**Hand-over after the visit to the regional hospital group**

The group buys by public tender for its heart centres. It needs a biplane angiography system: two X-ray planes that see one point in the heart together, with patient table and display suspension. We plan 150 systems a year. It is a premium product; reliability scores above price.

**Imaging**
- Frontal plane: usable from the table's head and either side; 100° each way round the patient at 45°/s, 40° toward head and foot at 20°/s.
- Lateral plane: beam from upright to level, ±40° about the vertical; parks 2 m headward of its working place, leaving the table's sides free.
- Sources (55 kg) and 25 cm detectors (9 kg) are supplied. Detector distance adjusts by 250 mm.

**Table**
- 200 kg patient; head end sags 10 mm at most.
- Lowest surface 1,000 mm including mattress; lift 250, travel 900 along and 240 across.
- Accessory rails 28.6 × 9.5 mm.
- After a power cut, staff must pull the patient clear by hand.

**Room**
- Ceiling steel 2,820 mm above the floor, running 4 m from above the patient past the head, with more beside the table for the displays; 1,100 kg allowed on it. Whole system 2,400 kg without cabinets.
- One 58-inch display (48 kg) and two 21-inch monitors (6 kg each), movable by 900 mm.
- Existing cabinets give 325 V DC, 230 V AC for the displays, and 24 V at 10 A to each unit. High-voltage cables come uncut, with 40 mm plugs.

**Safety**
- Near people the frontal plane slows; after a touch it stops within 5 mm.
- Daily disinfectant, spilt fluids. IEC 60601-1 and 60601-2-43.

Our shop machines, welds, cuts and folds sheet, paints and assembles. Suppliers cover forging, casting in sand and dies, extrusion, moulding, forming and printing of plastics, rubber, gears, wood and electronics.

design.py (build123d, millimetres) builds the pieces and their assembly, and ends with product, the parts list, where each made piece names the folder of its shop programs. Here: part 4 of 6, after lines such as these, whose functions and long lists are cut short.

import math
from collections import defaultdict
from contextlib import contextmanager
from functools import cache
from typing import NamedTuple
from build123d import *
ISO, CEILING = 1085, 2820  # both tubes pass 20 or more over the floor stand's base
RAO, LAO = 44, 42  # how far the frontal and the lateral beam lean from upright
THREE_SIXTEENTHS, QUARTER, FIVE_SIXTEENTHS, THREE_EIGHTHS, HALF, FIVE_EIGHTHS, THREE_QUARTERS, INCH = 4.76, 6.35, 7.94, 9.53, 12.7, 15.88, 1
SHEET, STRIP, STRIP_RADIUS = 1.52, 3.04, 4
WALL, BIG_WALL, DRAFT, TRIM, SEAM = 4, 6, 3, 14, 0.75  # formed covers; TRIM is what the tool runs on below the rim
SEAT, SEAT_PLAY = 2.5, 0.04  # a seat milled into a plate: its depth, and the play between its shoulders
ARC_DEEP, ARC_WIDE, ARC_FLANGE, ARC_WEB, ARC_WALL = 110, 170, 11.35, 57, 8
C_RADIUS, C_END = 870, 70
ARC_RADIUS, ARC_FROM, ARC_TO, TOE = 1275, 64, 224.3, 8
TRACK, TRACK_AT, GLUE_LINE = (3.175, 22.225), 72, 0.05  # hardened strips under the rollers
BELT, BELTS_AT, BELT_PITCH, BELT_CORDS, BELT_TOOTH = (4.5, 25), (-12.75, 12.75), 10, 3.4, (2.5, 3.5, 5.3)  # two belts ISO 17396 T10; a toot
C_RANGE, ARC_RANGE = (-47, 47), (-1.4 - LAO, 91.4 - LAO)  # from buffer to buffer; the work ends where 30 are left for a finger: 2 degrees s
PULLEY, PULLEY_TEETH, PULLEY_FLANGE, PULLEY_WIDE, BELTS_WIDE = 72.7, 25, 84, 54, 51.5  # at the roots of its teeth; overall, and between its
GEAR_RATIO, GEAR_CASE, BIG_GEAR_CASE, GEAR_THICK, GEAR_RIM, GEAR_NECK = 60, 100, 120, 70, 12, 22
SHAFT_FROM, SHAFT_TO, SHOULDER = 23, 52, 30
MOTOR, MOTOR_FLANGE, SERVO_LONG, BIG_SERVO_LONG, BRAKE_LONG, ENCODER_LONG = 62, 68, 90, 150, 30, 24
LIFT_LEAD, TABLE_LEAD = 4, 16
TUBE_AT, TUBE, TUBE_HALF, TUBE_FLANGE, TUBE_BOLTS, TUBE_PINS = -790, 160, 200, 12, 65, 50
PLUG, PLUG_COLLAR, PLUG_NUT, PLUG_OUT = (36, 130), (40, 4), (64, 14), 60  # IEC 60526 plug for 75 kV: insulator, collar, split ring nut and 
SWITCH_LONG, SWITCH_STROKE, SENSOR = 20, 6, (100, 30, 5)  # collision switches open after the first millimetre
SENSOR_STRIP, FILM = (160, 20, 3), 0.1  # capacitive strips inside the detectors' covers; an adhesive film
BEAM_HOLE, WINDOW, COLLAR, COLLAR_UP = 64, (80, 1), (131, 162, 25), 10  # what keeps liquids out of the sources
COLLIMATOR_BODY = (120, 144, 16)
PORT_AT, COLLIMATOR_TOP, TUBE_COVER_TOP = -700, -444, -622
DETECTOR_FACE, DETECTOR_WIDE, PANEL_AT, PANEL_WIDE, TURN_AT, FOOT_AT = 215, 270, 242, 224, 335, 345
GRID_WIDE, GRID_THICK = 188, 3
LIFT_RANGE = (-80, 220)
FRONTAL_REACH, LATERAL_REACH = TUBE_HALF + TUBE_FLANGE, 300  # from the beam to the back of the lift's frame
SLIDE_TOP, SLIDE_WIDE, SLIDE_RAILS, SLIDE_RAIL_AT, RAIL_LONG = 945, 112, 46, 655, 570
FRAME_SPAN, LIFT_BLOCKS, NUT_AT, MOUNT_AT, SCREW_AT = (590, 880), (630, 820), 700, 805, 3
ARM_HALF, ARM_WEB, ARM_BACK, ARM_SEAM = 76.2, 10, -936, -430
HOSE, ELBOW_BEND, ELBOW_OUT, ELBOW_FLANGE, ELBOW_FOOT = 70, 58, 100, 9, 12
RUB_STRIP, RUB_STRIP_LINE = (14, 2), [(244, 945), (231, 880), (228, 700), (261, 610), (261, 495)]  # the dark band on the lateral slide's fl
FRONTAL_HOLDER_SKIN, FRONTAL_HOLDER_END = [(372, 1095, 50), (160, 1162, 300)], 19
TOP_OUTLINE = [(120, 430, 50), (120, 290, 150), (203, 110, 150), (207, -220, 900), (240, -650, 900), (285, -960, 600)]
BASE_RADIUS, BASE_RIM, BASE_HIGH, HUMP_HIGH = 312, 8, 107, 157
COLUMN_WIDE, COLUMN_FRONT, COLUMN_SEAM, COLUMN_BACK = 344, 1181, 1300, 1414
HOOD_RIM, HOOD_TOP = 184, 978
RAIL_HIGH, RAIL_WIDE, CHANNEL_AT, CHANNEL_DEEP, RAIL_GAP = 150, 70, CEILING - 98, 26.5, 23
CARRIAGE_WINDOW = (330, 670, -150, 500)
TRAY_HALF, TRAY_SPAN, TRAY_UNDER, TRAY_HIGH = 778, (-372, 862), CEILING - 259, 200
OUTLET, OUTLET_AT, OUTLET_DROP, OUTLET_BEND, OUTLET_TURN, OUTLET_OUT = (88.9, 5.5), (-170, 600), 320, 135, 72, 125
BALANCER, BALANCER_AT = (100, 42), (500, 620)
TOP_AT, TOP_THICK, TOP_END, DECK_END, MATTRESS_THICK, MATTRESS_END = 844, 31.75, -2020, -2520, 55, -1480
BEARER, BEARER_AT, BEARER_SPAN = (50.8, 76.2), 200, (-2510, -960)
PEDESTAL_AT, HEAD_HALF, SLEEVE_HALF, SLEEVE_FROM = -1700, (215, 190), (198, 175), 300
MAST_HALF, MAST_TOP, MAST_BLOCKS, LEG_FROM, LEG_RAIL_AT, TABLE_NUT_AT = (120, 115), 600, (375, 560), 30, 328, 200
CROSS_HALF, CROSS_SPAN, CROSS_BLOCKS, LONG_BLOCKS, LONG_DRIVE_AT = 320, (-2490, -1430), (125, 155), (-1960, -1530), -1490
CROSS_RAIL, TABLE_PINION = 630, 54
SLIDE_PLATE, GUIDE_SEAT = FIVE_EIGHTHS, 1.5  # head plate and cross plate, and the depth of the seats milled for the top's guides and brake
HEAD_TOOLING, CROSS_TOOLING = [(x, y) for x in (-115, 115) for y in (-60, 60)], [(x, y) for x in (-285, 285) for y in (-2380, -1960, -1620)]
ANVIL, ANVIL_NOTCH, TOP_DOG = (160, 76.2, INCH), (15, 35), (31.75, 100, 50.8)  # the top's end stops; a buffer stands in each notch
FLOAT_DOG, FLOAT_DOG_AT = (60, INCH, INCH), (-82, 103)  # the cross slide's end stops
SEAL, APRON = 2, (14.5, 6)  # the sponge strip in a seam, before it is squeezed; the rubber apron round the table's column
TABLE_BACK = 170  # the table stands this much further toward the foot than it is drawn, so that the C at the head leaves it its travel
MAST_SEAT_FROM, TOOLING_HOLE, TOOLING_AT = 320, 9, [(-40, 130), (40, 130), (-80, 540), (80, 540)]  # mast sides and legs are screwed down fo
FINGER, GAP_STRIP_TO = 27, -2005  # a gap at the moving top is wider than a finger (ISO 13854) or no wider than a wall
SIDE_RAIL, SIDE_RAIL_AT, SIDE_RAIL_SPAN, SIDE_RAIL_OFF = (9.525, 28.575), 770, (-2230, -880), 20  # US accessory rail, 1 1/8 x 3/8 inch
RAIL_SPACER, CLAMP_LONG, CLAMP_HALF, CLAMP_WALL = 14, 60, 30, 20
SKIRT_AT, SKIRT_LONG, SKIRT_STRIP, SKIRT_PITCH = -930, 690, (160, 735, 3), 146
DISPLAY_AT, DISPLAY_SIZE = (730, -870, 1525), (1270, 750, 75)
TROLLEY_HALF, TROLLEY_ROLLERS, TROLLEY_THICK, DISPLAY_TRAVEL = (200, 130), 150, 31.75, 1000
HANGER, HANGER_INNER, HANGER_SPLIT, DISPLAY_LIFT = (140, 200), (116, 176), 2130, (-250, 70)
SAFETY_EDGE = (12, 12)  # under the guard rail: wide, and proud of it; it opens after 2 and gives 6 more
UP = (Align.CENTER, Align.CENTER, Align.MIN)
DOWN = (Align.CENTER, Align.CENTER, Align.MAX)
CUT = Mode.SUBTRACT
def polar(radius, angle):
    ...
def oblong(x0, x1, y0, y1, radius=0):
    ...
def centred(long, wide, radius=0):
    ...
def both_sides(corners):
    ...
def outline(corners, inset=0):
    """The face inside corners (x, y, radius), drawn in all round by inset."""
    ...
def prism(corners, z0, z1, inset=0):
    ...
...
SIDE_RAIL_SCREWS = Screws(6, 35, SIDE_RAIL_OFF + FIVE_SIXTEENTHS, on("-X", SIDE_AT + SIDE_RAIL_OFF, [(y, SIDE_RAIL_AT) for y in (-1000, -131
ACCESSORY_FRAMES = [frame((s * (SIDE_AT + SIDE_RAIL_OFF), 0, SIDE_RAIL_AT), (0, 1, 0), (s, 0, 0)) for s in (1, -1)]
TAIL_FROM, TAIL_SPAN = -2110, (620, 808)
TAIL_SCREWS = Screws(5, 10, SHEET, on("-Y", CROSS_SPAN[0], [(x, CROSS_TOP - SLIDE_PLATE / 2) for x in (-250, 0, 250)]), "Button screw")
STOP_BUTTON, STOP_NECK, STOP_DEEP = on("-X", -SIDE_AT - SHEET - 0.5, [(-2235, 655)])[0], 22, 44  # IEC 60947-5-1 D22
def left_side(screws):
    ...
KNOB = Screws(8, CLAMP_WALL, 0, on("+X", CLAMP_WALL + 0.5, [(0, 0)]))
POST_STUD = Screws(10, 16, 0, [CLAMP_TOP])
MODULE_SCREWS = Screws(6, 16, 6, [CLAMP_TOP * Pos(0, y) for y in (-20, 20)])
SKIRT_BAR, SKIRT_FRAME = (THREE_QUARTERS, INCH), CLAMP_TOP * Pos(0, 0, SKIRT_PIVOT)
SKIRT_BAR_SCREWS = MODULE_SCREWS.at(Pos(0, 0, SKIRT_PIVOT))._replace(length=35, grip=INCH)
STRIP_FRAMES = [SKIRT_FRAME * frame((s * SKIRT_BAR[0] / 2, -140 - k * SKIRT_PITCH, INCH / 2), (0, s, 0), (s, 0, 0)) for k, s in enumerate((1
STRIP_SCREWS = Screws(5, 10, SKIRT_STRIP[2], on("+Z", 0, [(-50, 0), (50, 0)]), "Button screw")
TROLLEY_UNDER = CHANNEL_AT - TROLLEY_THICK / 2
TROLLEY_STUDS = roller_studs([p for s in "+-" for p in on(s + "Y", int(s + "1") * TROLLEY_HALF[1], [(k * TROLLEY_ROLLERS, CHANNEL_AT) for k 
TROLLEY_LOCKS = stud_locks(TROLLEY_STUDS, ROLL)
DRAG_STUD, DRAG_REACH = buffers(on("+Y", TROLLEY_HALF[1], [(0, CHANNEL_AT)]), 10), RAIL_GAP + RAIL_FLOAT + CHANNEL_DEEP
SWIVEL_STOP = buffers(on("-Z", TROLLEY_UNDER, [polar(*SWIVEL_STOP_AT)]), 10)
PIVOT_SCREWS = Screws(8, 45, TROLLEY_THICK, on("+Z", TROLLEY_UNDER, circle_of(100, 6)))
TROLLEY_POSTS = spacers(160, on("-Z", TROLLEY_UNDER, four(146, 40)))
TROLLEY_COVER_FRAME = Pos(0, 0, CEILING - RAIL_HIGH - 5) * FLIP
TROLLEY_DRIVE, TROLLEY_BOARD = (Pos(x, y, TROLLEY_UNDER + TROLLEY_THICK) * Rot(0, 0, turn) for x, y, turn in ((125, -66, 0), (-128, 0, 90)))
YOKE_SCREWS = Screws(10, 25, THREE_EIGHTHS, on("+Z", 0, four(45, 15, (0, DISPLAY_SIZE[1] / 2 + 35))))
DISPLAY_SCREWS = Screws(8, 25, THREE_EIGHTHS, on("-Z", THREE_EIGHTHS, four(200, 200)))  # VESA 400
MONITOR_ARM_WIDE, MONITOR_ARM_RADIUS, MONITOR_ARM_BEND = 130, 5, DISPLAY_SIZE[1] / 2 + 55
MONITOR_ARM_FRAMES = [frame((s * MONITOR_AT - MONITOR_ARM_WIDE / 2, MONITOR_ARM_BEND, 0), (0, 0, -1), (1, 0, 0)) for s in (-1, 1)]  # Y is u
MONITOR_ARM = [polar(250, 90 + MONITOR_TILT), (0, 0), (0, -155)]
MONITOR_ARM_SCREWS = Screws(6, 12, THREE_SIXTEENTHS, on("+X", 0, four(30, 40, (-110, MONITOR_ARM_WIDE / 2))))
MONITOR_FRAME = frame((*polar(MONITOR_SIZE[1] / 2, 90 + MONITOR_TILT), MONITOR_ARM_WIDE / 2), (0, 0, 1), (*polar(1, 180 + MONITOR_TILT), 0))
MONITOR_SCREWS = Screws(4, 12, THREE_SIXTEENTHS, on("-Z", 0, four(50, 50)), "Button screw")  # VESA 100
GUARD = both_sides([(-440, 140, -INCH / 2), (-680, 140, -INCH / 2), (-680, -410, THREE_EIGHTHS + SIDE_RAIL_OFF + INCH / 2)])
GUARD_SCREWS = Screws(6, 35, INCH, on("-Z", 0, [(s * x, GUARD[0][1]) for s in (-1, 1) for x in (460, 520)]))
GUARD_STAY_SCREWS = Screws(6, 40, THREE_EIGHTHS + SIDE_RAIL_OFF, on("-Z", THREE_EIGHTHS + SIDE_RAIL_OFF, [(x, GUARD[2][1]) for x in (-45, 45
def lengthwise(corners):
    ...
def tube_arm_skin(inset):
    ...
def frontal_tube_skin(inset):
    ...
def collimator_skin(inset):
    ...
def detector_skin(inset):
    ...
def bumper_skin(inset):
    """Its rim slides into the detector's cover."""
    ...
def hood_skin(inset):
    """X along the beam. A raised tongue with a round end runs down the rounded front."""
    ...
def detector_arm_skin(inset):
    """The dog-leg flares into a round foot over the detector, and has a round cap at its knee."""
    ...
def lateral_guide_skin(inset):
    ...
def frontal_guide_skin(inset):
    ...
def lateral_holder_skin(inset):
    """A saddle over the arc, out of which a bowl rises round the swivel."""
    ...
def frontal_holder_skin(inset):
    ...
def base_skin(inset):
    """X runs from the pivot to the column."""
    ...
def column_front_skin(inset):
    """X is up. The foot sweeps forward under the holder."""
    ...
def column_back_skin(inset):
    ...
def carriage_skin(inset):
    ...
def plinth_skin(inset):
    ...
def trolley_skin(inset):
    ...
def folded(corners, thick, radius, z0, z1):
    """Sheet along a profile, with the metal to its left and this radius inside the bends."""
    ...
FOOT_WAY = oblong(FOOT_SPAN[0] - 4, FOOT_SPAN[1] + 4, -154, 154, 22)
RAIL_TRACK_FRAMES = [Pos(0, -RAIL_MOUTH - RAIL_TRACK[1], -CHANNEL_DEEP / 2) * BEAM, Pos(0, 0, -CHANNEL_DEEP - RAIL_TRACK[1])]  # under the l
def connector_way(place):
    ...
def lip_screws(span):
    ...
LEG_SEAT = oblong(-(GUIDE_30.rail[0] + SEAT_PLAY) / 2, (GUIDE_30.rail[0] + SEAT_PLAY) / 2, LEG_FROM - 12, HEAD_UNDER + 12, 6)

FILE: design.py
def make_mast_web():
    half = MAST_HALF[0] - 8
    with BuildPart() as web:
        with BuildSketch():
            add(outline(both_sides([(70, 200, 25), (70, THREE_QUARTERS, 0), (half, THREE_QUARTERS, 0), (half, MAST_TOP, 0)])))
        extrude(amount=HALF)
        tap(SLEEVE_POSTS.seen_from(MAST_WEB_FRAME), DRIVE_SCREWS.at(*MAST_DRIVES), BOARD_POSTS.at(MAST_BOARD), through=True)
    return web.part


def leg_outline(stock=0):
    return both_sides([(50, LEG_FROM, 12), (130, 480, 60), (130, HEAD_UNDER + stock, 0)])


def make_lift_leg():
    """The rail's groove and the edge under the head plate are milled in one set-up."""
    with BuildPart() as leg:
        with BuildSketch():
            add(outline(leg_outline()))
            with Locations(*TOOLING_AT):
                Circle(TOOLING_HOLE / 2, mode=CUT)
        extrude(amount=THREE_QUARTERS)
        add(prism(LEG_SEAT, 0, SEAT), mode=CUT)
        tap(GUIDE_30.rail_screws().at(LEG_RAIL).seen_from(LEG_FRAME), through=True)
        tap(LEG_STOPS.seen_from(LEG_FRAME), LEG_SCREWS.seen_from(LEG_FRAME))
    return leg.part


RAM = (76.2, 15.875)


def make_lift_ram():
    with BuildPart() as ram:
        add(turned([(RAM[0] / 2, TABLE_NUT_AT), (RAM[0] / 2, HEAD_UNDER), (RAM[0] / 2 - RAM[1], HEAD_UNDER), (RAM[0] / 2 - RAM[1], TABLE_NUT_AT)]))
        tap(RAM_SCREWS, TABLE_NUT_SCREWS)
    return ram.part


def head_outline():
    """The brake's lead comes up through its window."""
    with BuildSketch(mode=Mode.PRIVATE) as flat:
        RectangleRounded(2 * HEAD_HALF[0] - 1, 2 * HEAD_HALF[1], 32)
        with Locations((0, -65)):
            RectangleRounded(120, 40, 15, mode=CUT)
    return flat.face()


def make_head_plate():
    """The seats of the four blocks and of the brake are milled in one set-up."""
    down = Pos(0, 0, -HEAD_UNDER)
    with BuildPart() as head:
        with BuildSketch():
            add(head_outline())
            with Locations(*HEAD_TOOLING):
                Circle(TOOLING_HOLE / 2, mode=CUT)
            with Locations(READER_WAY_AT):
                Circle(READER_WAY / 2, mode=CUT)
        extrude(amount=SLIDE_PLATE)
        add([down * p * prism(GUIDE_20.block_seat(), 0, GUIDE_20.high) for p in CROSS_BLOCK_FRAMES], mode=CUT)
        add(down * prism(BRAKE_BASE, MAGNET_FOOT, CROSS_UNDER, inset=-1), mode=CUT)
        clear(LEG_SCREWS.at(*HALF_TURNS).at(down), RAM_SCREWS.at(down))
        tap(*(s.at(down) for s in (GUIDE_20.block_screws().at(*CROSS_BLOCK_FRAMES), MAGNET_SCREWS, FLOAT_STOP_SCREWS.at(*FLOAT_STOPS), READER_SCREWS.at(CROSS_SCALE), HEAD_CLIPS)), through=True)
        tap(HEAD_SCREWS.at(*HALF_TURNS).at(down), DUCT_POSTS.at(down))
    return head.part


def half_sleeve(half):
    return both_sides([(-half[0], SEAM), (-half[0], half[1])])


SLEEVE_RADIUS, BOX_RADIUS, TAIL_RADIUS = 30, 14, 14


def make_inner_sleeve():
    with BuildPart() as sleeve:
        add(folded(half_sleeve(SLEEVE_HALF), SHEET, SLEEVE_RADIUS, 150, MAST_TOP + 10))
        clear(SLEEVE_POSTS.tops(SHEET))
    return sleeve.part


def make_outer_sleeve():
    with BuildPart() as sleeve:
        add(folded(half_sleeve(HEAD_HALF), SHEET, SLEEVE_RADIUS, SLEEVE_FROM, HEAD_TOP + 4))
        clear(HEAD_SCREWS)
        add(block(-90, 90, HEAD_HALF[1] - 5, HEAD_HALF[1] + 5, HEAD_UNDER - 22, HEAD_UNDER), mode=CUT)
        bore(13, DUCT_POSTS.at(HALF_TURNS[1]).places, -1, 3)
    return sleeve.part


CABLE_BOX = both_sides([(HEAD_HALF[0], -HEAD_HALF[1] - 4), (HEAD_HALF[0], -HEAD_HALF[1] - DUCT_POSTS.grip)])


def make_cable_box():
    with BuildPart() as box:
        add(folded(CABLE_BOX, SHEET, BOX_RADIUS, 430, HEAD_TOP + 4))
        clear(DUCT_POSTS.tops(SHEET))
    return box.part


CROSS_OUTLINE = oblong(-CROSS_HALF, CROSS_HALF, *CROSS_SPAN, 16)
CROSS_GROOVE, LONG_GROOVE = GUIDE_20.rail_seat(2 * CROSS_HALF + 24), GUIDE_20.rail_seat(LONG_RAIL + 24)

def make_cross_plate():
    """The rails' grooves and the armature's seat are milled in one set-up, and the blocks' seats in another."""
    down = Pos(0, 0, -CROSS_UNDER)
    with BuildPart() as plate:
        with BuildSketch():
            add(outline(CROSS_OUTLINE))
            with Locations(*CROSS_TOOLING):
                Circle(TOOLING_HOLE / 2, mode=CUT)
        extrude(amount=SLIDE_PLATE)
        add([down * PEDESTAL * p * prism(CROSS_GROOVE, 0, GUIDE_20.high) for p in CROSS_RAILS], mode=CUT)
        add(down * PEDESTAL * prism(ARMATURE, HEAD_TOP, ARMATURE_BACK, inset=-1), mode=CUT)
        add([down * p * prism(GUIDE_20.block_seat(), 0, GUIDE_20.high) for p in LONG_BLOCK_FRAMES], mode=CUT)
        clear(LONG_FOOT_SCREWS.at(down * LONG_GEARBOX), ANVIL_SCREWS.at(*ANVILS).at(down), FLOAT_DOG_SCREWS.at(*FLOAT_DOGS).at(down * PEDESTAL))
        tap(*(s.at(down * PEDESTAL) for s in (GUIDE_20.rail_screws(CROSS_RAIL).at(*CROSS_RAILS), ARMATURE_SCREWS, GLANDS, CROSS_CLIP)), through=True)
        tap(GUIDE_20.block_screws().at(*LONG_BLOCK_FRAMES).at(down), through=True)
        tap(*(s.at(down) for s in (PINION_GUARD_SCREWS.at(PINION_GUARD_FRAME), GAP_STRIP_SCREWS.at(*GAP_STRIP_FRAMES), READER_SCREWS.at(LONG_SCALE))), through=True)
        tap(*(s.at(down) for s in (SIDE_SCREWS, left_side(SIDE_SCREWS), TAIL_SCREWS)))
    return plate.part


def make_top_anvil():
    """Stands on the cross plate beside a bearer. Each buffer stands 10 proud of the steel below it."""
    (long, high, thick), (deep, tall) = ANVIL, ANVIL_NOTCH
    with BuildPart() as anvil:
        with BuildSketch():
            add(outline(both_sides([(long / 2, 0, 0), (long / 2, high - tall, 0), (long / 2 - deep, high - tall, 4.5), (long / 2 - deep, high, 0)])))
        extrude(amount=thick)
        tap(ANVIL_SCREWS, ANVIL_STUDS)
    return anvil.part


def make_top_dog():
    with BuildPart() as dog:
        Box(*TOP_DOG, align=(Align.MIN, Align.CENTER, Align.CENTER))
        clear(TOP_DOG_SCREWS)
    return dog.part


def make_float_stop():
    with BuildPart() as stop_bar:
        Box(*FLOAT_DOG, align=UP)
        clear(FLOAT_STOP_SCREWS, sunk=10)
        tap(FLOAT_STOP_STUD)
    return stop_bar.part


def make_float_dog():
    with BuildPart() as dog:
        Box(*FLOAT_DOG[:2], THREE_QUARTERS, align=DOWN)
        tap(FLOAT_DOG_SCREWS, through=True)
    return dog.part


def make_table_side():
    """X along the table, Y up. Its nose carries the accessory rail toward the head."""
    nose, top, chin, under = SIDE_RAIL_SPAN[1] - 80, TAIL_SPAN[1], SIDE_RAIL_AT - 22, TOP_AT - 170
    with BuildPart() as side:
        with BuildSketch():
            add(outline([(CROSS_SPAN[0] + 30, top, 4), (CROSS_SPAN[0] + 30, under, 4), (CROSS_SPAN[1], under, 40), (CROSS_SPAN[1] + 110, chin, 80), (nose, chin, 15), (nose, top, 15)]))
        extrude(amount=FIVE_SIXTEENTHS)
        clear(*(s.seen_from(Plane.YZ.offset(CROSS_HALF).location) for s in (SIDE_SCREWS, SIDE_RAIL_SCREWS)))
    return side.part


TAIL = both_sides([(SIDE_AT + 0.5, TAIL_FROM), (SIDE_AT + 0.5, CROSS_SPAN[0])])


def make_tail_cover():
    """Its back ends flush with the cross plate, and stays a finger's width clear of the deck."""
    notch = TOP_OUTLINE[-1][0] + FINGER
    with BuildPart() as tail:
        add(folded(TAIL, SHEET, TAIL_RADIUS, *TAIL_SPAN))
        add(block(-notch, notch, CROSS_SPAN[0] - 5, CROSS_SPAN[0] + 5, CROSS_TOP, TOP_AT), mode=CUT)
        clear(TAIL_SCREWS)
        bore(STOP_NECK + 0.5, [STOP_BUTTON], -3, 1)
    return tail.part


def make_gap_strip():
    """Fills the gap under a long rail, so that the rail's end pushes a finger ahead and does not ride over it."""
    with BuildPart() as strip:
        add(block(-THREE_QUARTERS / 2, THREE_QUARTERS / 2, CROSS_SPAN[0], GAP_STRIP_TO, 0, GAP_STRIP_SCREWS.grip))
        clear(GAP_STRIP_SCREWS)
    return strip.part


def make_pinion_guard():
    """Walls the pinion in up to the rack; the clutch closes its open side."""
    half, high = TABLE_PINION / 2 + 2 * WALL, (GEAR_CASE + TABLE_PINION) / 2 - WALL
    with BuildPart() as guard:
        add([block(-27, 16, -half, half, 0, high, 2), block(-43, 16, -half, half, 0, WALL, 2)])
        add(block(WALL - 27, 20, WALL - half, half - WALL, 0, high), mode=CUT)
        clear(PINION_GUARD_SCREWS)
    return guard.part


def make_accessory_rail():
    """X along the table, Z out from the table's side."""
    with BuildPart() as bar:
        add(block(*SIDE_RAIL_SPAN, -SIDE_RAIL[1] / 2, SIDE_RAIL[1] / 2, 0, SIDE_RAIL[0]))
        tap(SIDE_RAIL_SCREWS.seen_from(ACCESSORY_FRAMES[0]), through=True)
    return bar.part


def make_rail_spacer():
    with BuildPart() as spacer:
        Cylinder(RAIL_SPACER / 2, SIDE_RAIL_OFF, align=UP)
        chamfer(spacer.edges().filter_by(GeomType.CIRCLE).sort_by(Axis.Z)[-1], 0.5)
        Hole(THREAD[6][2] / 2)
    return spacer.part


def make_top_bearer():
    with BuildPart() as bar:
        add(block(-BEARER[0] / 2, BEARER[0] / 2, *BEARER_SPAN, BEARER_UNDER, TOP_AT - TOP_THICK))
        add(BEARER_RAIL * prism(LONG_GROOVE, 0, GUIDE_20.high), mode=CUT)
        tap(GUIDE_20.rail_screws(LONG_RAIL).at(BEARER_RAIL), TOP_DOG_SCREWS.at(*TOP_DOGS[0], *TOP_DOGS[1]), TOP_SCREWS, DECK_SCREWS)
    return bar.part


def make_table_top():  # carbon fibre skins on foam, drawn solid
    """Skins of 2 at 130 GPa: the head end sinks 8 under 200 kg, and the beam meets as much as 1.9 of aluminium."""
    with BuildPart() as top:
        add(prism(both_sides([*TOP_OUTLINE, (TOP_OUTLINE[-1][0], TOP_END, 3)]), TOP_AT - TOP_THICK, TOP_AT))
        clear(TOP_SCREWS.at(*BEARER_FRAMES), sunk=15)
        tap(rack_screws(TABLE_RACK).at(TABLE_RACK_FRAME))
    return top.part


def make_foot_deck():
    with BuildPart() as deck:
        add(prism(both_sides([(TOP_OUTLINE[-1][0], TOP_END - 2, 3), (TOP_OUTLINE[-1][0], DECK_END, 40)]), TOP_AT - TOP_THICK, TOP_AT))
        clear(DECK_SCREWS.at(*BEARER_FRAMES), sunk=15)
    return deck.part


MATTRESS_EDGE = 12


def make_mattress():
    with BuildPart() as mattress:
        add(prism(both_sides([*TOP_OUTLINE, (TOP_OUTLINE[-1][0], MATTRESS_END, 40)]), 0, MATTRESS_THICK))
        fillet(mattress.faces().sort_by(Axis.Z)[-1].edges(), MATTRESS_EDGE)
    return mattress.part


def clamp_section():
    """The rail lies against the lips, where the knob presses it."""
    lip, slot = -SIDE_RAIL[0], SIDE_RAIL[1] / 2 + 0.2
    return [c[:2] for c in lengthwise([(x, y, 0) for x, y in ((0.5, slot), (lip, slot), (lip, 8), (lip - 7, 8), (lip - 7, CLAMP_HALF - 3), (lip - 4, CLAMP_HALF), (CLAMP_WALL + 0.5, CLAMP_HALF))])]


def make_rail_clamp():
    with BuildPart() as clamp:
        extrude(Plane.XZ * outline(clamp_section()), CLAMP_LONG / 2, both=True)
        bore(KNOB.d, KNOB.places, -CLAMP_WALL - 1, 1)
        tap(POST_STUD, MODULE_SCREWS)
    return clamp.part


POST, RELIEF = 30, (3.15, 1.1)


def make_screen_post(long):
    stud, r = POST_STUD.length, POST_STUD.d / 2
    end = [(0, stud), (r - 1, stud), (r, stud - 1), (r, RELIEF[0]), (r - RELIEF[1], RELIEF[0]), (r - RELIEF[1], 0), (POST / 2 - 1, 0), (POST / 2, -1)]
    with BuildPart() as post:
        add(turned([*((x, long + z) for x, z in end), *((x, -z) for x, z in end[::-1])]))
    return post.part


def make_shield_bar():
    with BuildPart() as bar:
        add(block(-SKIRT_BAR[0] / 2, SKIRT_BAR[0] / 2, CLAMP_LONG / 2 - SKIRT_LONG, CLAMP_LONG / 2, 0, SKIRT_BAR[1]))
        clear(SKIRT_BAR_SCREWS.seen_from(SKIRT_FRAME))
        tap(STRIP_SCREWS.at(*STRIP_FRAMES).seen_from(SKIRT_FRAME))
    return bar.part


def make_shield_strip():
    wide, long, thick = SKIRT_STRIP
    with BuildPart() as strip:
        add(block(-wide / 2, wide / 2, 12 - long, 12, 0, thick, 10))
        clear(STRIP_SCREWS)
    return strip.part


# ================================================================ display suspension


def make_trolley_plate():
    with BuildPart() as plate:
        with BuildSketch(Plane.XY.offset(TROLLEY_UNDER)):
            RectangleRounded(2 * TROLLEY_HALF[0], 2 * TROLLEY_HALF[1], 15)
            Circle(25, mode=CUT)
        extrude(amount=TROLLEY_THICK)
        clear(PIVOT_SCREWS)
        tap(TROLLEY_STUDS, TROLLEY_POSTS, DRAG_STUD, SWIVEL_STOP, DRIVE_SCREWS.at(TROLLEY_DRIVE), BOARD_POSTS.at(TROLLEY_BOARD))
        bore(TROLLEY_LOCKS.d, TROLLEY_LOCKS.places, -2, 30)
    return plate.part


def make_display_yoke():
    top = DISPLAY_SIZE[1] / 2
    with BuildPart() as yoke:
        with BuildSketch():
            add(outline(both_sides([(65, GUARD[2][1] - 14, 12), (110, -240, 30), (240, -240, 30), (550, 100, 30), (550, top - 10, 20), (80, top - 10, 15), (80, top + 70, 15)])))
            RectangleRounded(300, 300, 40, mode=CUT)
        extrude(amount=THREE_EIGHTHS)
        clear(YOKE_SCREWS, DISPLAY_SCREWS, GUARD_STAY_SCREWS)
        tap(MONITOR_ARM_SCREWS.at(*MONITOR_ARM_FRAMES), GUARD_SCREWS, through=True)
    return yoke.part


def make_monitor_arm():
    with BuildPart() as arm:
        add(folded(MONITOR_ARM, THREE_SIXTEENTHS, MONITOR_ARM_RADIUS, 0, MONITOR_ARM_WIDE))
        clear(MONITOR_ARM_SCREWS, MONITOR_SCREWS.at(MONITOR_FRAME))
    return arm.part


GUARD_BEND = 76.2


def make_guard_rail():
    with BuildPart() as guard:
        with BuildLine() as way:
            FilletPolyline(*GUARD, radius=GUARD_BEND)
        with BuildSketch(Plane(GUARD[0], z_dir=(-1, 0, 0))):
            Circle(INCH / 2)
        sweep(path=way.wire())
        clear(GUARD_SCREWS)
        tap(GUARD_STAY_SCREWS)
    return guard.part


def make_safety_edge():
    """Runs under the guard rail and up round both its corners."""
    (wide, proud), start = SAFETY_EDGE, (GUARD[2][0], GUARD_BEND + 20, 0)
    with BuildPart() as edge:
        with BuildLine() as way:
            FilletPolyline(*both_sides([start, (start[0], 0, 0)]), radius=GUARD_BEND)
        with BuildSketch(Plane(start, (-1, 0, 0), (0, -1, 0))):
            Rectangle(INCH / 2 + proud, wide, align=(Align.MIN, Align.CENTER))
            Circle(INCH / 2 + FILM / 2, mode=CUT)
        sweep(path=way.wire())
    return edge.part


# ================================================================ covers; a far half is the mirror image of the near one

THROUGH = 400
CLEAR_OF_ARC = ARC_WIDE / 2 + 3


def beyond_arc(a0, a1):
    return [*along_arc(ARC_INSIDE - 1.5, a0, a1), polar(1500, a1), polar(1500, a0)], THROUGH


COLLIMATOR_CUT = (oblong(-64, 64, TUBE_COVER_TOP - 45, TUBE_COVER_TOP + 15, 10), 79)
ARM_COVER_CUTS = [beyond_arc(206, 234)]
TUBE_COVER_CUTS = [COLLIMATOR_CUT]
FRONTAL_TUBE_CUTS = [COLLIMATOR_CUT, ([(*polar(r, a), 10) for r, a in ((C_RADIUS - 58, -C_END - 0.3), (C_BACK + 45, -C_END - 0.3), (C_BACK + 45, -61), (C_RADIUS - 58, -61))], CLEAR_OF_ARC)]
FRONTAL_GUIDE_CUTS = [([(x, -y, r) for x, y, r in FRONTAL_TUBE_CUTS[1][0]], CLEAR_OF_ARC), (oblong(170, 198, 940, 1000, 10), 26)]
ELBOW_WAY = HOSE - 10
HOSE_GUIDE_CUTS = [*FRONTAL_GUIDE_CUTS, (disc(ELBOW_WAY, tuple(GUIDE_ELBOW.position)), THROUGH)]
LATERAL_GUIDE_CUTS = [beyond_arc(60, 90), (oblong(150, 277, 470, 935, 10), THROUGH), (oblong(150, 184, 900, 1000, 10), 70), (oblong(45, 90, 1155, 1200, 10), 20)]
LATERAL_NOTCH = 1304
LATERAL_HOLDER_CUTS = [(oblong(-THROUGH, THROUGH, ARC_INSIDE - 60, LATERAL_NOTCH), CLEAR_OF_ARC)]
C_WAY = [*along_arc(C_BACK - ARC_DEEP - 20, 87 - FRONTAL_HOLDER_END, 93 + FRONTAL_HOLDER_END), *along_arc(C_BACK + 17, 93 + FRONTAL_HOLDER_END, 87 - FRONTAL_HOLDER_END)]
FRONTAL_HOLDER_CUTS = [(C_WAY, CLEAR_OF_ARC), (oblong(-127, 127, 1130, 1180, 10), 126)]
HOSE_HOLDER_CUTS = [*FRONTAL_HOLDER_CUTS, (disc(ELBOW_WAY, tuple(HOLDER_ELBOW.position)), THROUGH)]
COLLIMATOR_CUTS = [(centred(BEAM_HOLE, BEAM_HOLE, 10), THROUGH)]
DETECTOR_CUTS = [(disc(76), THROUGH)]
BUMPER_CUTS = [(oblong(*(s * GRID_WIDE / 2 for s in (-1, 1, -1, 1)), 8), THROUGH)]
BASE_CUTS = [(FOOT_WAY, THROUGH)]
COLUMN_CUTS = [(disc(268, (ISO, 0)), THROUGH)]
TRAY_CUTS = [(disc(524), THROUGH), (disc(162, (-OUTLET_AT[0], OUTLET_AT[1])), THROUGH), (disc(40, (-BALANCER_AT[0], BALANCER_AT[1])), THROUGH)]
TRAY_CUTS += [(oblong(s * CARRIAGE_WINDOW[0], s * CARRIAGE_WINDOW[1], *CARRIAGE_WINDOW[2:], 20), THROUGH) for s in (-1, 1)]
TRAY_CUTS += [(oblong(s * (TRAY_HALF - 40), s * (TRAY_HALF + 12), TRAY_SPAN[0] - 15, TRAY_SPAN[1] + 15, 10), TRAY_UNDER + TRAY_HIGH - CEILING + RAIL_HIGH + 3) for s in (-1, 1)]
PLINTH_CUTS = [(oblong(-SLEEVE_HALF[0] - 4, SLEEVE_HALF[0] + 4, -SLEEVE_HALF[1] - 6, SLEEVE_HALF[1] + 6, 32), THROUGH), (connector_way(PLINTH_CONNECTOR), THROUGH)]
TROLLEY_CUTS = [(oblong(-HANGER[0] / 2 - 46, HANGER[0] / 2 + 46, -116, 116, 116), THROUGH)]


def beside(side, seam=0):  # a cover that rings a joint is in two parts, so that it comes off with the joint in place
    return sorted((seam + side * SEAM, side * 2000))


def drilled(shell, *screws):
    with BuildPart() as piece:
        add(shell)
        clear(*screws)
    return piece.part


def under_elbow(shell, elbow, screws):
    """The elbow's feet pass through it with room."""
    with BuildPart() as piece:
        add(shell)
        clear(screws)
        bore(ELBOW_FOOT + 1, ELBOW_SCREWS.at(elbow).places, 0, ELBOW_FEET + 1)
    return piece.part


def far_half(near):
    with BuildPart() as piece:
        add(mirror(near, Plane.YZ, mode=Mode.PRIVATE))
    return piece.part


@cache
def make_near_arm_cover():
    with BuildPart() as piece:
        add(cover(tube_arm_skin, ARM_COVER_CUTS, x=(-2000, ARM_SEAM - SEAM)))
        clear(ARM_POSTS.tops())
        add(drum(LAMP + 0.5, 50, 120, LAMP_AT), mode=CUT)
    return piece.part


@cache
def make_near_tube_cover():
    return drilled(cover(tube_arm_skin, TUBE_COVER_CUTS, x=(ARM_SEAM + SEAM, 2000)), ARM_POSTS.tops(), far_side(TUBE_POSTS).at(LATERAL_TUBE).tops())


LOWER_WEDGE_POSTS = far_side(WEDGE_POSTS).at(ROLL)


@cache
def make_frontal_tube_cover():
    return drilled(cover(frontal_tube_skin, FRONTAL_TUBE_CUTS), LOWER_WEDGE_POSTS.tops(), TUBE_POSTS.at(FRONTAL_TUBE).tops())


def make_collimator_cover():
    return drilled(cover(collimator_skin, COLLIMATOR_CUTS, rim=SWITCH_STROKE + 1), COLLIMATOR_SWITCHES.tops().seen_from(COLLIMATOR_COVER_FRAME))


def make_detector_cover():
    """The heads of the screws that carry the detector pass through it, and so does the keypad's lead."""
    down = Pos(0, 0, -DETECTOR_COVER_AT)
    with BuildPart() as piece:
        add(cover(detector_skin, DETECTOR_CUTS))
        clear(DETECTOR_COVER_SCREWS.at(down))
        bore(11, PANEL_SCREWS.at(down).places, 0, 20)
        bore(6.5, [down * KEYPAD_LEAD], -10, 1)
    return piece.part


def make_detector_bumper():
    return drilled(cover(bumper_skin, BUMPER_CUTS), BUMPER_SCREWS.seen_from(BUMPER_FRAME))


def make_detector_hood():
    return drilled(cover(hood_skin, x=(FOOT_AT, 2000)), HOOD_SCREWS.at(*STRAP_FRAMES).seen_from(HOOD_FRAME))


@cache
def make_near_slide_cover():
    return drilled(cover(detector_arm_skin, x=(-2000, 272), y=(FOOT_AT, SLIDE_TOP + 13)), SLIDE_POSTS.at(lift_frame(LATERAL_REACH)).tops())


@cache
def make_near_guide_cover():
    return drilled(cover(lateral_guide_skin, LATERAL_GUIDE_CUTS), BRACKET_POSTS.tops())


def make_hose_guide_cover():
    return under_elbow(cover(frontal_guide_skin, HOSE_GUIDE_CUTS, x=(HOOD_RIM + 5, 2000)), GUIDE_ELBOW, WEDGE_POSTS.tops())


def make_plain_guide_cover():
    return far_half(drilled(cover(frontal_guide_skin, FRONTAL_GUIDE_CUTS, x=(HOOD_RIM + 5, 2000)), WEDGE_POSTS.tops()))


def make_lateral_holder_cover():
    return drilled(cover(lateral_holder_skin, LATERAL_HOLDER_CUTS, y=(0, TRAY_UNDER - ISO - 12)), cheek_posts(ARC_RADIUS).tops())


def make_plain_holder_cover():
    return drilled(cover(frontal_holder_skin, FRONTAL_HOLDER_CUTS), cheek_posts(C_RADIUS).tops())


def make_hose_holder_cover():
    return under_elbow(cover(frontal_holder_skin, HOSE_HOLDER_CUTS), HOLDER_ELBOW, cheek_posts(C_RADIUS).tops())


def make_base_cover():
    """In one piece as far as the column, so that nothing spilt finds a seam over the plugs, the ring or the motor."""
    return drilled(cover(base_skin, BASE_CUTS, x=beside(-1, COLUMN_SEAM)), *(s.seen_from(BASE_COVER_FRAME) for s in (BASE_SCREWS, PIVOT_COVER_SCREWS)))


def make_heel_cover():
    return drilled(cover(base_skin, BASE_CUTS, x=beside(1, COLUMN_SEAM)), HEEL_SCREWS.seen_from(BASE_COVER_FRAME))


def make_column_front_cover(side):
    return drilled(cover(column_front_skin, COLUMN_CUTS, x=(HUMP_HIGH + 1.5, 2000), y=beside(side)), FRONT_POSTS.tops().seen_from(COLUMN_FRONT_FRAME))

def make_column_back_cover():
    with BuildPart() as piece:
        add(cover(column_back_skin, x=(HUMP_HIGH + 1.5, 2000)))
        clear(BACK_POSTS.tops().seen_from(COLUMN_BACK_FRAME))
        bore(STOP_NECK + 0.5, [COLUMN_BACK_FRAME.inverse() * COLUMN_BUTTON], -WALL - 1, 1)
    return piece.part


def make_carriage_cover(side):
    return drilled(cover(carriage_skin, TRAY_CUTS, BIG_WALL, x=beside(side, -OUTLET_AT[0])), TRAY_POSTS.tops(BIG_WALL).seen_from(TRAY_FRAME))


@cache
def make_plinth(side):
    return drilled(cover(plinth_skin, PLINTH_CUTS, y=beside(side), rim=3), PLINTH_POSTS.tops(), SOCKET_POSTS.tops())


def make_trolley_cover():
    return drilled(cover(trolley_skin, TROLLEY_CUTS, y=beside(1)), TROLLEY_POSTS.tops().seen_from(TROLLEY_COVER_FRAME))


def make_rub_strip():
    with BuildPart() as strip:
        with BuildSketch():
            with BuildLine(mode=Mode.PRIVATE) as line:
                FilletPolyline(*RUB_STRIP_LINE, radius=150)
            SlotArc(line.wire(), RUB_STRIP[0])
        extrude(amount=RUB_STRIP[1])
    return strip.part


def make_beam_window():
    """Bonded over the collimator cover's hole; the beam meets as much as 0.1 of aluminium in it."""
    with BuildPart() as window:
        with BuildSketch():
            RectangleRounded(WINDOW[0], WINDOW[0], 16)
        extrude(amount=WINDOW[1])
    return window.part


def make_collimator_collar():
    """Closed-cell foam, which the tube's covers squeeze by a quarter; it stands above them as a dam."""
    with BuildPart() as collar:
        with BuildSketch():
            RectangleRounded(*COLLAR[:2], 2)
            RectangleRounded(*COLLIMATOR_BODY, mode=CUT)
        extrude(amount=COLLAR[2])
    return collar.part


def make_column_apron():
    """Stretched round the inner sleeve, it sheds what runs down onto the plinth's top."""
    with BuildPart() as apron:
        with BuildSketch():
            for out, mode in ((SHEET + APRON[0], Mode.ADD), (SHEET - 0.3, CUT)):
                RectangleRounded(*(2 * (half + out) for half in SLEEVE_HALF), SLEEVE_RADIUS + out, mode=mode)
        extrude(amount=APRON[1])
    return apron.part


def seam_seal(shell, rim, within):
    """Sponge strip stuck along a cover's rim; the other half squeezes it to the seam's width."""
    with BuildPart() as seal:
        add([Solid.extrude(face, rim.z_dir * -SEAL) for face in shell.faces().filter_by(rim) if abs(rim.to_local_coords(face.center()).Z) < 0.01])
        add(within, mode=Mode.INTERSECT)
    return seal.part


def make_tube_seal(shell, side):
    """From the collar to the level of the tube's axis; below that the seam stays open, and drains."""
    return seam_seal(shell, Plane.XY.offset(SEAM), block(*beside(side), TUBE_AT, 0, -SEAL, SEAL))


def make_plinth_seal(side):
    return seam_seal(make_plinth(1), Plane.ZX.offset(SEAM), block(*beside(side), -SEAL, SEAL, 0, MAST_TOP))


def make_far_arm_cover():
    return far_half(make_near_arm_cover())


def make_far_tube_cover():
    return far_half(make_near_tube_cover())


def make_far_frontal_tube_cover():
    return far_half(make_frontal_tube_cover())


def make_far_slide_cover():
    return far_half(make_near_slide_cover())


def make_far_guide_cover():
    return far_half(make_near_guide_cover())


# ================================================================ putting it together: every copy's place, link and step

LATERAL_HOLDER = Pos(0, 0, ISO) * Rot(90, 0, 0)
LATERAL = LATERAL_HOLDER * Rot(0, 0, -LAO)
FRONTAL = Pos(0, 0, ISO) * Rot(0, -RAO, 0) * Plane.YZ.location
FRONTAL_HOLDER = FRONTAL * Rot(0, 0, -90) * FLIP
CARRIAGE, ROOM = Pos(0, 0, CARRIAGE_AT), Pos()

PLACES, LINKS = defaultdict(list), defaultdict(list, room=[])
JOINS, JOINTS, STOPS, COUPLES, DRIVES, ORDER = [], [], [], [], [], []
MOUNTED = ["Floor plate-1", "Table base-1"]  # what the building holds; the rails and their screws join these
link, site, benches = "room", ROOM, [ORDER]


def point(place, at=(0, 0, 0)):
    return [round(v, 3) for v in (place * Pos(*at)).position]


def way(place, along=(0, 0, 1)):
    return [round(v, 6) for v in (place * Pos(*along)).position - place.position]


def work_on(name):
    global link
    link = name


def copy_of(name, place, body=None):
    PLACES[name].append(site * place)
    LINKS[body or link].append(f"{name}-{len(PLACES[name])}")
    return LINKS[body or link][-1]


def step(copies, place, *moves):
    """moves lead from the place outward, in its own axes."""
    path = [way(place, move) for move in moves or [(0, 0, 80)]]
    come = {"path": path} if path[1:] else {"from": list(Vector(path[0]).normalized()), "travel": round(Vector(path[0]).length, 1)}
    benches[-1].append({"put": copies} | (come if benches[-1] else {}))
    return copies


def put(name, place, *moves, join=None):
    copy = step([copy_of(name, place)], place, *moves)[0]
    JOINS.extend([copy, other, join[0]] for other in (join or ())[1:])
    return copy


def put_unit(parts, place, *moves):
    """The parts of one bought unit, each with its link."""
    return step([copy_of(name, place, body) for name, body in parts.items()], place, *moves)


@contextmanager
def table_site():
    """What is put, hinged or wired in here moves to where the table stands."""
    global site
    site = Pos(0, -TABLE_BACK)
    yield
    site = ROOM


@contextmanager
def aside(name, place, *moves):
    benches.append([])
    yield
    steps = benches.pop()
    benches[-1].append({"group": name, "steps": steps})
    step(["@" + name], place, *moves)


def fasten(place, *sets, reach=120):
    """reach: the straight way that the driver has."""
    for s in sets:
        name, alike = f"{s.kind} M{s.d}x{s.grip if s.kind == 'Spacer' else s.length}", defaultdict(list)
        for p in s.at(place).places:
            alike[tuple(round(v, 3) for v in way(p))].append(p)
        for places in alike.values():
            if s.washers:
                step([copy_of(f"Washer M{s.d}", p * Pos(0, 0, s.grip)) for p in places], places[0], (0, 0, reach + s.length))
            step([copy_of(name, p * Pos(0, 0, 0 if s.kind == "Spacer" else s.grip + WASHER_THICK * s.washers)) for p in places], places[0], (0, 0, reach + s.length * (s.kind != "Spacer")))


def pin(place, pins, into):
    spots = pins.at(place).places
    JOINS.extend([copy, into, "press"] for copy in step([copy_of(f"Dowel {pins.d}x{pins.length}", p * Pos(0, 0, pins.grip - pins.length)) for p in spots], spots[0]))


def axis(name, kind, parent, body, place, along=(0, 0, 1), span=None, **more):
    JOINTS.append({"name": name, "type": kind, "on": parent, "moves": body, "at": point(site * place), "axis": way(place, along)} | ({"range": list(span)} if span else {}) | more)


def stop(joint, at, *between):
    STOPS.append({"joint": joint, "at": at, "between": list(between)})


# What each axis is rated for: N m or N, lasting and peak; degrees or mm a second. Servos give 1.27 or 3.2 N m at 3000 rpm and run to 6000.
# The drives limit the peaks to what the gearing bears: the propeller's 1100 N m put 220 N m on its gearbox and 100 MPa on its spline;
# the arc slide's 2200 N m put 1650 N on two belts whose teeth bear 1500 N each, so either belt alone holds the 530 N of an arc's weight.
RATINGS = {
    "stand swing": (500, 1200, 10),
    "propeller": (800, 1100, 55),
    "C slide": (700, 1400, 25),
    "ceiling travel": (600, 1500, 150),
    "arc swivel": (400, 1000, 15),
    "arc slide": (2000, 2200, 9),
    "table lift": (8000, 12000, 13),
    "table travel": (600, 1500, 70),
    "detector lift": (450, 1000, 100),
    "detector turn": (20, 50, 20),
    "display lift": (2000, 3000, 20),
}


def drive(joint, *by):
    rated, peak, speed = next(rating for name, rating in RATINGS.items() if joint.endswith(name))
    DRIVES.append({"joint": joint, "by": list(by), "rated": rated, "peak": peak, "speed": speed, "brake": True})


def fit_gearmotor(joint, place, *moves, big=False, turn=0):
    """Gearbox, motor, brake and encoder; the output stands turned so that its pinion meshes."""
    gear, servo, case, long = ("Big gear", "Big servo", BIG_GEAR_CASE, BIG_SERVO_LONG) if big else ("Gear", "Servo", GEAR_CASE, SERVO_LONG)
    motor, shaft, rotor = place * motor_frame(case), joint + " shaft", joint + " rotor"
    with aside(joint + " gearmotor", place, *moves):
        _, output, pinion = step([copy_of(gear + " case", place), copy_of(gear + " output", place * Rot(0, 0, turn), shaft), copy_of(gear + " input", motor, rotor)], place)
        halves = put_unit({servo + " stator": link, servo + " rotor": rotor}, motor)
        fasten(motor, MOTOR_SCREWS)
        put("Motor brake", motor * Pos(0, 0, long))
        put("Motor encoder", motor * Pos(0, 0, long + BRAKE_LONG))
        fasten(motor * Pos(0, 0, long), BRAKE_SCREWS)
    axis(shaft, "hinge", link, shaft, place)
    axis(rotor, "hinge", link, rotor, motor)
    COUPLES.append({"follows": rotor, "drive": shaft, "ratio": GEAR_RATIO, "between": [pinion, output], "unit": True})
    drive(joint, *halves)


def fit_wheel(joint, name, place):
    carrier = link
    work_on(joint + " shaft")
    wheel = put(name, place, (0, 0, 45 if name == "Pulley" else 32))
    put("End washer", place * Pos(0, 0, SHAFT_TO), (0, 0, 10))
    fasten(place, END_SCREW)
    work_on(carrier)
    return wheel


def mesh(joint, wheel, other, **how):
    COUPLES.insert(0, {"follows": joint + " shaft", "drive": joint, "between": [wheel, other]} | how)


def fit_servo_drives(*places):
    for place in places:
        put("Servo drive", place)
        fasten(place, DRIVE_SCREWS)


def fit_board(place):
    fasten(place, BOARD_POSTS)
    put("IO board", place * Pos(0, 0, BOARD_POSTS.grip))
    fasten(place, BOARD_POSTS.tops(BOARD[2]))


def fit_connector(place, screws=CONNECTOR_SCREWS):
    put("Cable connector", place)
    fasten(place, screws)


def fit_rollers(place, studs, name="Combined roller"):
    return [put(name, p * ROLL, (0, 0, -studs.length - 10)) for p in studs.at(place).places]


def fit_rails(name, places, span):
    """Gives the strips that the side rollers run on."""
    rails = step([copy_of(name + " rail", p) for p in places], ROLL)
    screws = lip_screws(span).at(*places)
    MOUNTED.extend(rails + step([copy_of(f"Cap screw M{screws.d}x{screws.length}", p * Pos(0, 0, screws.grip)) for p in screws.places], ROLL))
    return [put(name + " track", p * spot, (0, 0, 20), join=("glue", rail)) for spot in RAIL_TRACK_FRAMES for p, rail in zip(places, rails)][len(rails) :]


def fit_cover(name, place, *screws, moves=((0, 0, 300),)):
    cover = put(name, place, *moves)
    fasten(ROOM, *screws)
    return cover


def fit_halves(names, place, *posts):
    """Two covers that meet in an arc's plane; posts are those of the near one."""
    near = fit_cover(names[0], place, *(s.tops().at(place) for s in posts))
    return near, fit_cover(names[1], place * FLIP, *(far_side(s).tops().at(place) for s in posts))


def fit_pair(names, place):
    """Two covers that close round a joint from both sides."""
    for name, side in zip(names, (1, -1)):
        put(name, place, (0, 400 * side, 0))


def fit_stop(place, screws=STOP_SCREWS, move=(150, 0, 0), name="Stop block", seat=STOP_STUD):
    with aside(f"{name.lower()} {len(PLACES[name]) + 1}", place, move):
        put(name, place)
        buffer = put("Block buffer", place * seat.places[0])
    fasten(place, screws)
    return buffer


def build_arc(plane, holder, place, radius, span, rollers):
    """The saddle with its belt drive, and the arc between the rollers of two cheeks."""
    joint, body, travel, stops = ("C slide", "frontal C", C_RANGE, C_STOPS) if plane == "Frontal" else ("arc slide", "lateral arc", ARC_RANGE, ARC_STOPS)
    saddle, carrier = holder * saddle_frame(radius), link
    gearbox, (fixed, drawn) = saddle * SADDLE_GEARBOX, (place * spot for spot in belt_ends(radius + ARC_DEEP / 2, *span))

    def fit_cheek(side, spot):
        """Gives the guards, which the buffers meet."""
        with aside(f"{joint} {side} cheek", spot, (0, 0, 150)):
            cheek = put(plane + " cheek", spot)
            guards = [put("Channel guard", spot * p, (0, 0, -60)) for p in tongues(radius)]
            fasten(spot, TONGUE_SCREWS.at(*tongues(radius)))
            fit_rollers(spot, cheek_rollers(radius, rollers))
            step([copy_of("Lock nut", p * ROLL * Pos(0, 0, THREE_QUARTERS)) for p in cheek_rollers(radius, rollers).at(spot).places], spot, (0, 0, 20))
            fasten(spot, cheek_posts(radius))
        pin(spot * saddle_frame(radius), CHEEK_DOWELS, cheek)
        fasten(spot * saddle_frame(radius), CHEEK_SCREWS)
        return guards

    casting = put(plane + " saddle", saddle)
    fit_servo_drives(saddle * SADDLE_DRIVE)
    with aside(joint + " drive", gearbox, (0, 120, 0)):
        fit_gearmotor(joint, gearbox)
        put("Idler plate", gearbox)
        fasten(gearbox, IDLER_PLATE_SCREWS)
        step([copy_of("Idler", p) for p in IDLERS.at(gearbox).places], gearbox)
        pulley = fit_wheel(joint, "Pulley", gearbox)
        loops = step([copy_of(plane + " belt loop", gearbox * Pos(0, 0, WHEEL_AT + z)) for z in BELTS_AT], gearbox)
        benches[-1][-1] = {"put": loops, "in_place": "threaded"}
    fasten(gearbox, GEAR_FOOT_SCREWS)
    fit_cheek("first", holder)
    work_on(body)
    with aside(body, holder, (0, 0, -300)):
        arc = put(plane + " arc", place)
        if plane == "Lateral":
            put("Arc end cap", place * ARC_ENDS[0])
            put("Arc toe", place, way(ARC_ENDS[1], (0, 0, 80)))
            fasten(place, CAP_SCREWS.at(*ARC_ENDS))
            for name, screws, inward in (("Tube arm", ARM_SCREWS, 40), ("Detector bracket", BRACKET_SCREWS, 252)):
                put(name, place, (*polar(150, inward), 0))
                fasten(place, screws)
        for s in (1, -1):
            put(("Far" if (plane, s) == ("Lateral", -1) else plane) + " side track", place * Pos(0, 0, s * (ARC_WEB + SHEET / 2) - SHEET / 2), (0, 0, s * 60), join=("glue", arc))
            for track in ("inner", "outer"):
                put(f"{plane} {track} track", place * Pos(0, 0, s * TRACK_AT), (0, 0, s * 60), join=("glue", arc))
        put("Belt comb", fixed)
        put(plane + " belt anchor", drawn)
        fasten(drawn, anchor_screws(radius + ARC_DEEP / 2), DRAW_SCREWS)
        for x in BELTS_AT:
            put("Nut M6", drawn * Pos(x, 0) * DRAW_THREAD.places[0], (0, 0, -30), (0, 60, 0))
        for x in BELTS_AT:
            put("Tension plate", drawn * Pos(x, 0), (0, 30, 0), (0, 0, 60))
        across = Vector(way(place)).dot(Vector(way(gearbox)))
        belts = step([copy_of(plane + " arc belt", place * Pos(0, 0, round(across) * z)) for z in BELTS_AT], place)
        benches[-1][-1] = {"put": belts, "in_place": "threaded"}
        put("Belt clamp", fixed)
        fasten(fixed, CLAMP_SCREWS)
        ends = [fit_stop(place * spot, ARC_STOP_SCREWS, (0, 0, 80)) for spot in stops]
    work_on(carrier)
    for end, buffer, guard in zip(travel, ends, fit_cheek("second", holder * FLIP)[::-1]):
        stop(joint, end, buffer, guard)
    turns = round(across) * (1 if plane == "Frontal" else -1) * (radius + ARC_DEEP / 2 + BELT_CORDS) / (PULLEY / 2 + BELT_CORDS)
    mesh(joint, pulley, belts[0], belt=loops[0], ratio=turns)
    return casting


def fit_ring(ring, place, inner, outer, seat, outer_place=None):
    """The geared race is screwed down first, over two dowels in its seat."""
    pin(outer_place or place, ring.dowels(), seat)
    races = step([copy_of(ring.name + " inner race", place, inner), copy_of(ring.name + " geared race", outer_place or place, outer)], place, (0, 0, -80))
    fasten(outer_place or place, ring.outer_screws())
    return races[1]


def fit_tube(plane, place, seat):
    pin(place, TUBE_DOWELS, seat)
    with aside(plane + " source", place, (-150, 0, 0)):
        put("X-ray tube", place)
        put("Collimator", place, (0, 100, 0))
        fasten(place, PORT_SCREWS, reach=300)
    fasten(place, TUBE_SCREWS, TUBE_POSTS, far_side(TUBE_POSTS))
    for socket in TUBE_SOCKETS:
        put("Tube plug", place * socket, (0, 0, PLUG[1] + 5))
        put("Plug nut", place * socket, (0, 0, PLUG_OUT + PLUG_NUT[1] + 5))


def fit_lined(name, place, sensor, spots, move=(0, 0, 300)):
    """A cover with proximity sensors stuck inside it."""
    with aside(f"{name.lower()} {len(PLACES[name]) + 1} with sensors", place, move):
        shell = put(name, place)
        for spot in spots:
            put(sensor, spot, (0, 0, 20), way(spot.inverse() * place, (0, 0, -300)), join=("glue", shell))
    return shell


@contextmanager
def floating(body, place, switches, screws):
    """What is put on in here floats on four sprung switches; a touch of 25 N opens the guard loop."""
    carrier, spots = link, switches.at(place).places
    for spot in spots:
        switch = put_unit({"Switch body": carrier, "Switch plunger": body}, spot)
    work_on(body)
    yield
    fasten(place, screws)
    axis(body, "slide", carrier, body, spots[-1], (0, 0, -1), (0, SWITCH_STROKE), holds_by=switch)
    for end in (0, SWITCH_STROKE):
        stop(body, end, *switch[::-1])
    work_on(carrier)


def fit_tube_covers(plane, names, place, tube, *posts):
    """Each half has a proximity sensor in its flank. They close on a collar and two seals, and the collimator's cover floats."""
    near, far = sorted((tube * p for p in TUBE_SENSORS), key=lambda p: -p.position.Z)
    put("Collimator collar", place * tube * COLLAR_FRAME, (0, 0, 190), join=("glue", f"Collimator-{len(PLACES['Collimator'])}"))
    shell = fit_lined(names[0], place, "Proximity sensor", [place * near])
    for end in ("nose", "neck"):
        put(f"{plane.capitalize()} {end} seal", place, (0, 0, -300), join=("glue", shell))
    fit_lined(names[1], place * FLIP, "Proximity sensor", [place * far])
    fasten(place, *(s.tops() for s in (*posts, *map(far_side, posts))))
    with floating(plane + " collimator guard", place * tube, COLLIMATOR_SWITCHES, COLLIMATOR_SWITCHES.tops()):
        shell = fit_lined("Collimator cover", place * tube * COLLIMATOR_COVER_FRAME, "Proximity sensor", [place * tube * p for p in COLLIMATOR_SENSORS], (0, 0, 200))
        put("Beam window", place * tube * WINDOW_FRAME, (0, 0, 20), join=("glue", shell))


def fit_detector(plane, place, reach, seat):
    """The lift on its two guides, the turning unit and the flat detector."""
    lift, beam, arc = place * lift_frame(reach), place * BEAM, link
    joint, turn, slide, screw, head = (f"{plane} {name}" for name in ("detector lift", "detector turn", "slide", "ball screw", "detector"))
    pin(lift, FRAME_DOWELS, seat)
    put("Lift frame", lift, (0, 0, -120))
    fasten(lift, FRAME_SCREWS)
    if plane == "lateral":
        put("Trim weight", lift * WEIGHT_FRAME, (-200, 0, 0))
        fasten(lift * WEIGHT_FRAME, WEIGHT_SCREWS)
    blocks = step([copy_of("Guide block 15", lift * p) for p in LIFT_BLOCK_FRAMES], lift, (0, 0, -60))
    fasten(lift, GUIDE_15.block_screws().at(*LIFT_BLOCK_FRAMES))
    work_on(slide)
    with aside(slide, lift, (-370, 0, 0), (0, 0, -100)):
        put("Lift slide", lift)
        step([copy_of("Guide rail 15", lift * p) for p in LIFT_RAILS], lift)
        fasten(lift, GUIDE_15.rail_screws().at(*LIFT_RAILS))
        stop(joint, LIFT_RANGE[1], put("Guide buffer", lift * LIFT_STOPS.places[0]), blocks[0])
    stop(joint, LIFT_RANGE[0], put("Guide buffer", lift * LIFT_STOPS.places[1], (0, 0, 10), (20, 0, 0), (0, 100, 0)), blocks[1])
    with aside(joint + " actuator", lift, (0, 0, -100)):
        motor, spindle, nut = step([copy_of("Lift motor", lift * LIFT_MOTOR_FRAME), copy_of("Lift screw", lift * LIFT_MOTOR_FRAME, screw), copy_of("Lift nut", lift, arc)], lift)
        put("Motor mount", lift * LIFT_MOTOR_FRAME, (60, 0, 0))
        fasten(lift * LIFT_MOTOR_FRAME, LIFT_MOTOR_SCREWS, reach=60)
    fasten(lift, MOUNT_SCREWS)
    work_on(arc)
    fasten(lift, NUT_SCREWS)
    work_on(slide)
    fit_servo_drives(lift * SLIDE_DRIVE)
    put(plane.capitalize() + " lift foot", beam, (0, 0, -60))
    fasten(lift, FOOT_SCREWS)
    drive(turn, *put_unit({"Turn case": slide, "Turn output": head}, beam * Pos(0, 0, FOOT_TOP)))
    fasten(beam * Pos(0, 0, FOOT_TOP), TURN_SCREWS)
    work_on(head)
    with aside(head + " back", beam, (0, 0, -60)):
        put("Detector plate", beam)
        shell = fit_lined("Detector cover", beam * Pos(0, 0, DETECTOR_COVER_AT), "Proximity strip", [beam * p for p in DETECTOR_STRIPS], (0, 0, 120))
        fasten(beam, DETECTOR_COVER_SCREWS)
    fasten(beam * Pos(0, 0, FOOT_TOP), OUTPUT_SCREWS)
    put("Flat detector", beam, (0, 0, -90))
    fasten(beam, PANEL_SCREWS)
    with floating(plane + " detector guard", beam, BUMPER_SWITCHES, BUMPER_SCREWS):
        put("Scatter grid", beam, (0, 0, -40))
        put("Detector bumper", beam * BUMPER_FRAME, (0, 0, 40))
    put("Detector keypad", beam * KEYPAD_FRAME, (0, 0, 20), join=("glue", shell))
    axis(joint, "slide", arc, slide, lift * Pos(NUT_AT, 0), (1, 0, 0), LIFT_RANGE)
    axis(screw, "hinge", slide, screw, lift * LIFT_MOTOR_FRAME)
    axis(turn, "hinge", slide, head, beam * Pos(0, 0, FOOT_TOP), span=(-90, 90))
    COUPLES.append({"follows": screw, "drive": joint, "ratio": 360 / LIFT_LEAD, "between": [spindle, nut], "unit": True})
    drive(joint, motor, spindle)
    work_on(slide)


def fit_cuff(place, spout):
    put("Hose cuff", place, (0, 0, 30), join=("clamp", spout))
    fasten(place, CUFF_SCREW, reach=60)
    put("Nut M5", place * CUFF_SCREW.places[0] * ROLL, (0, 0, 15))
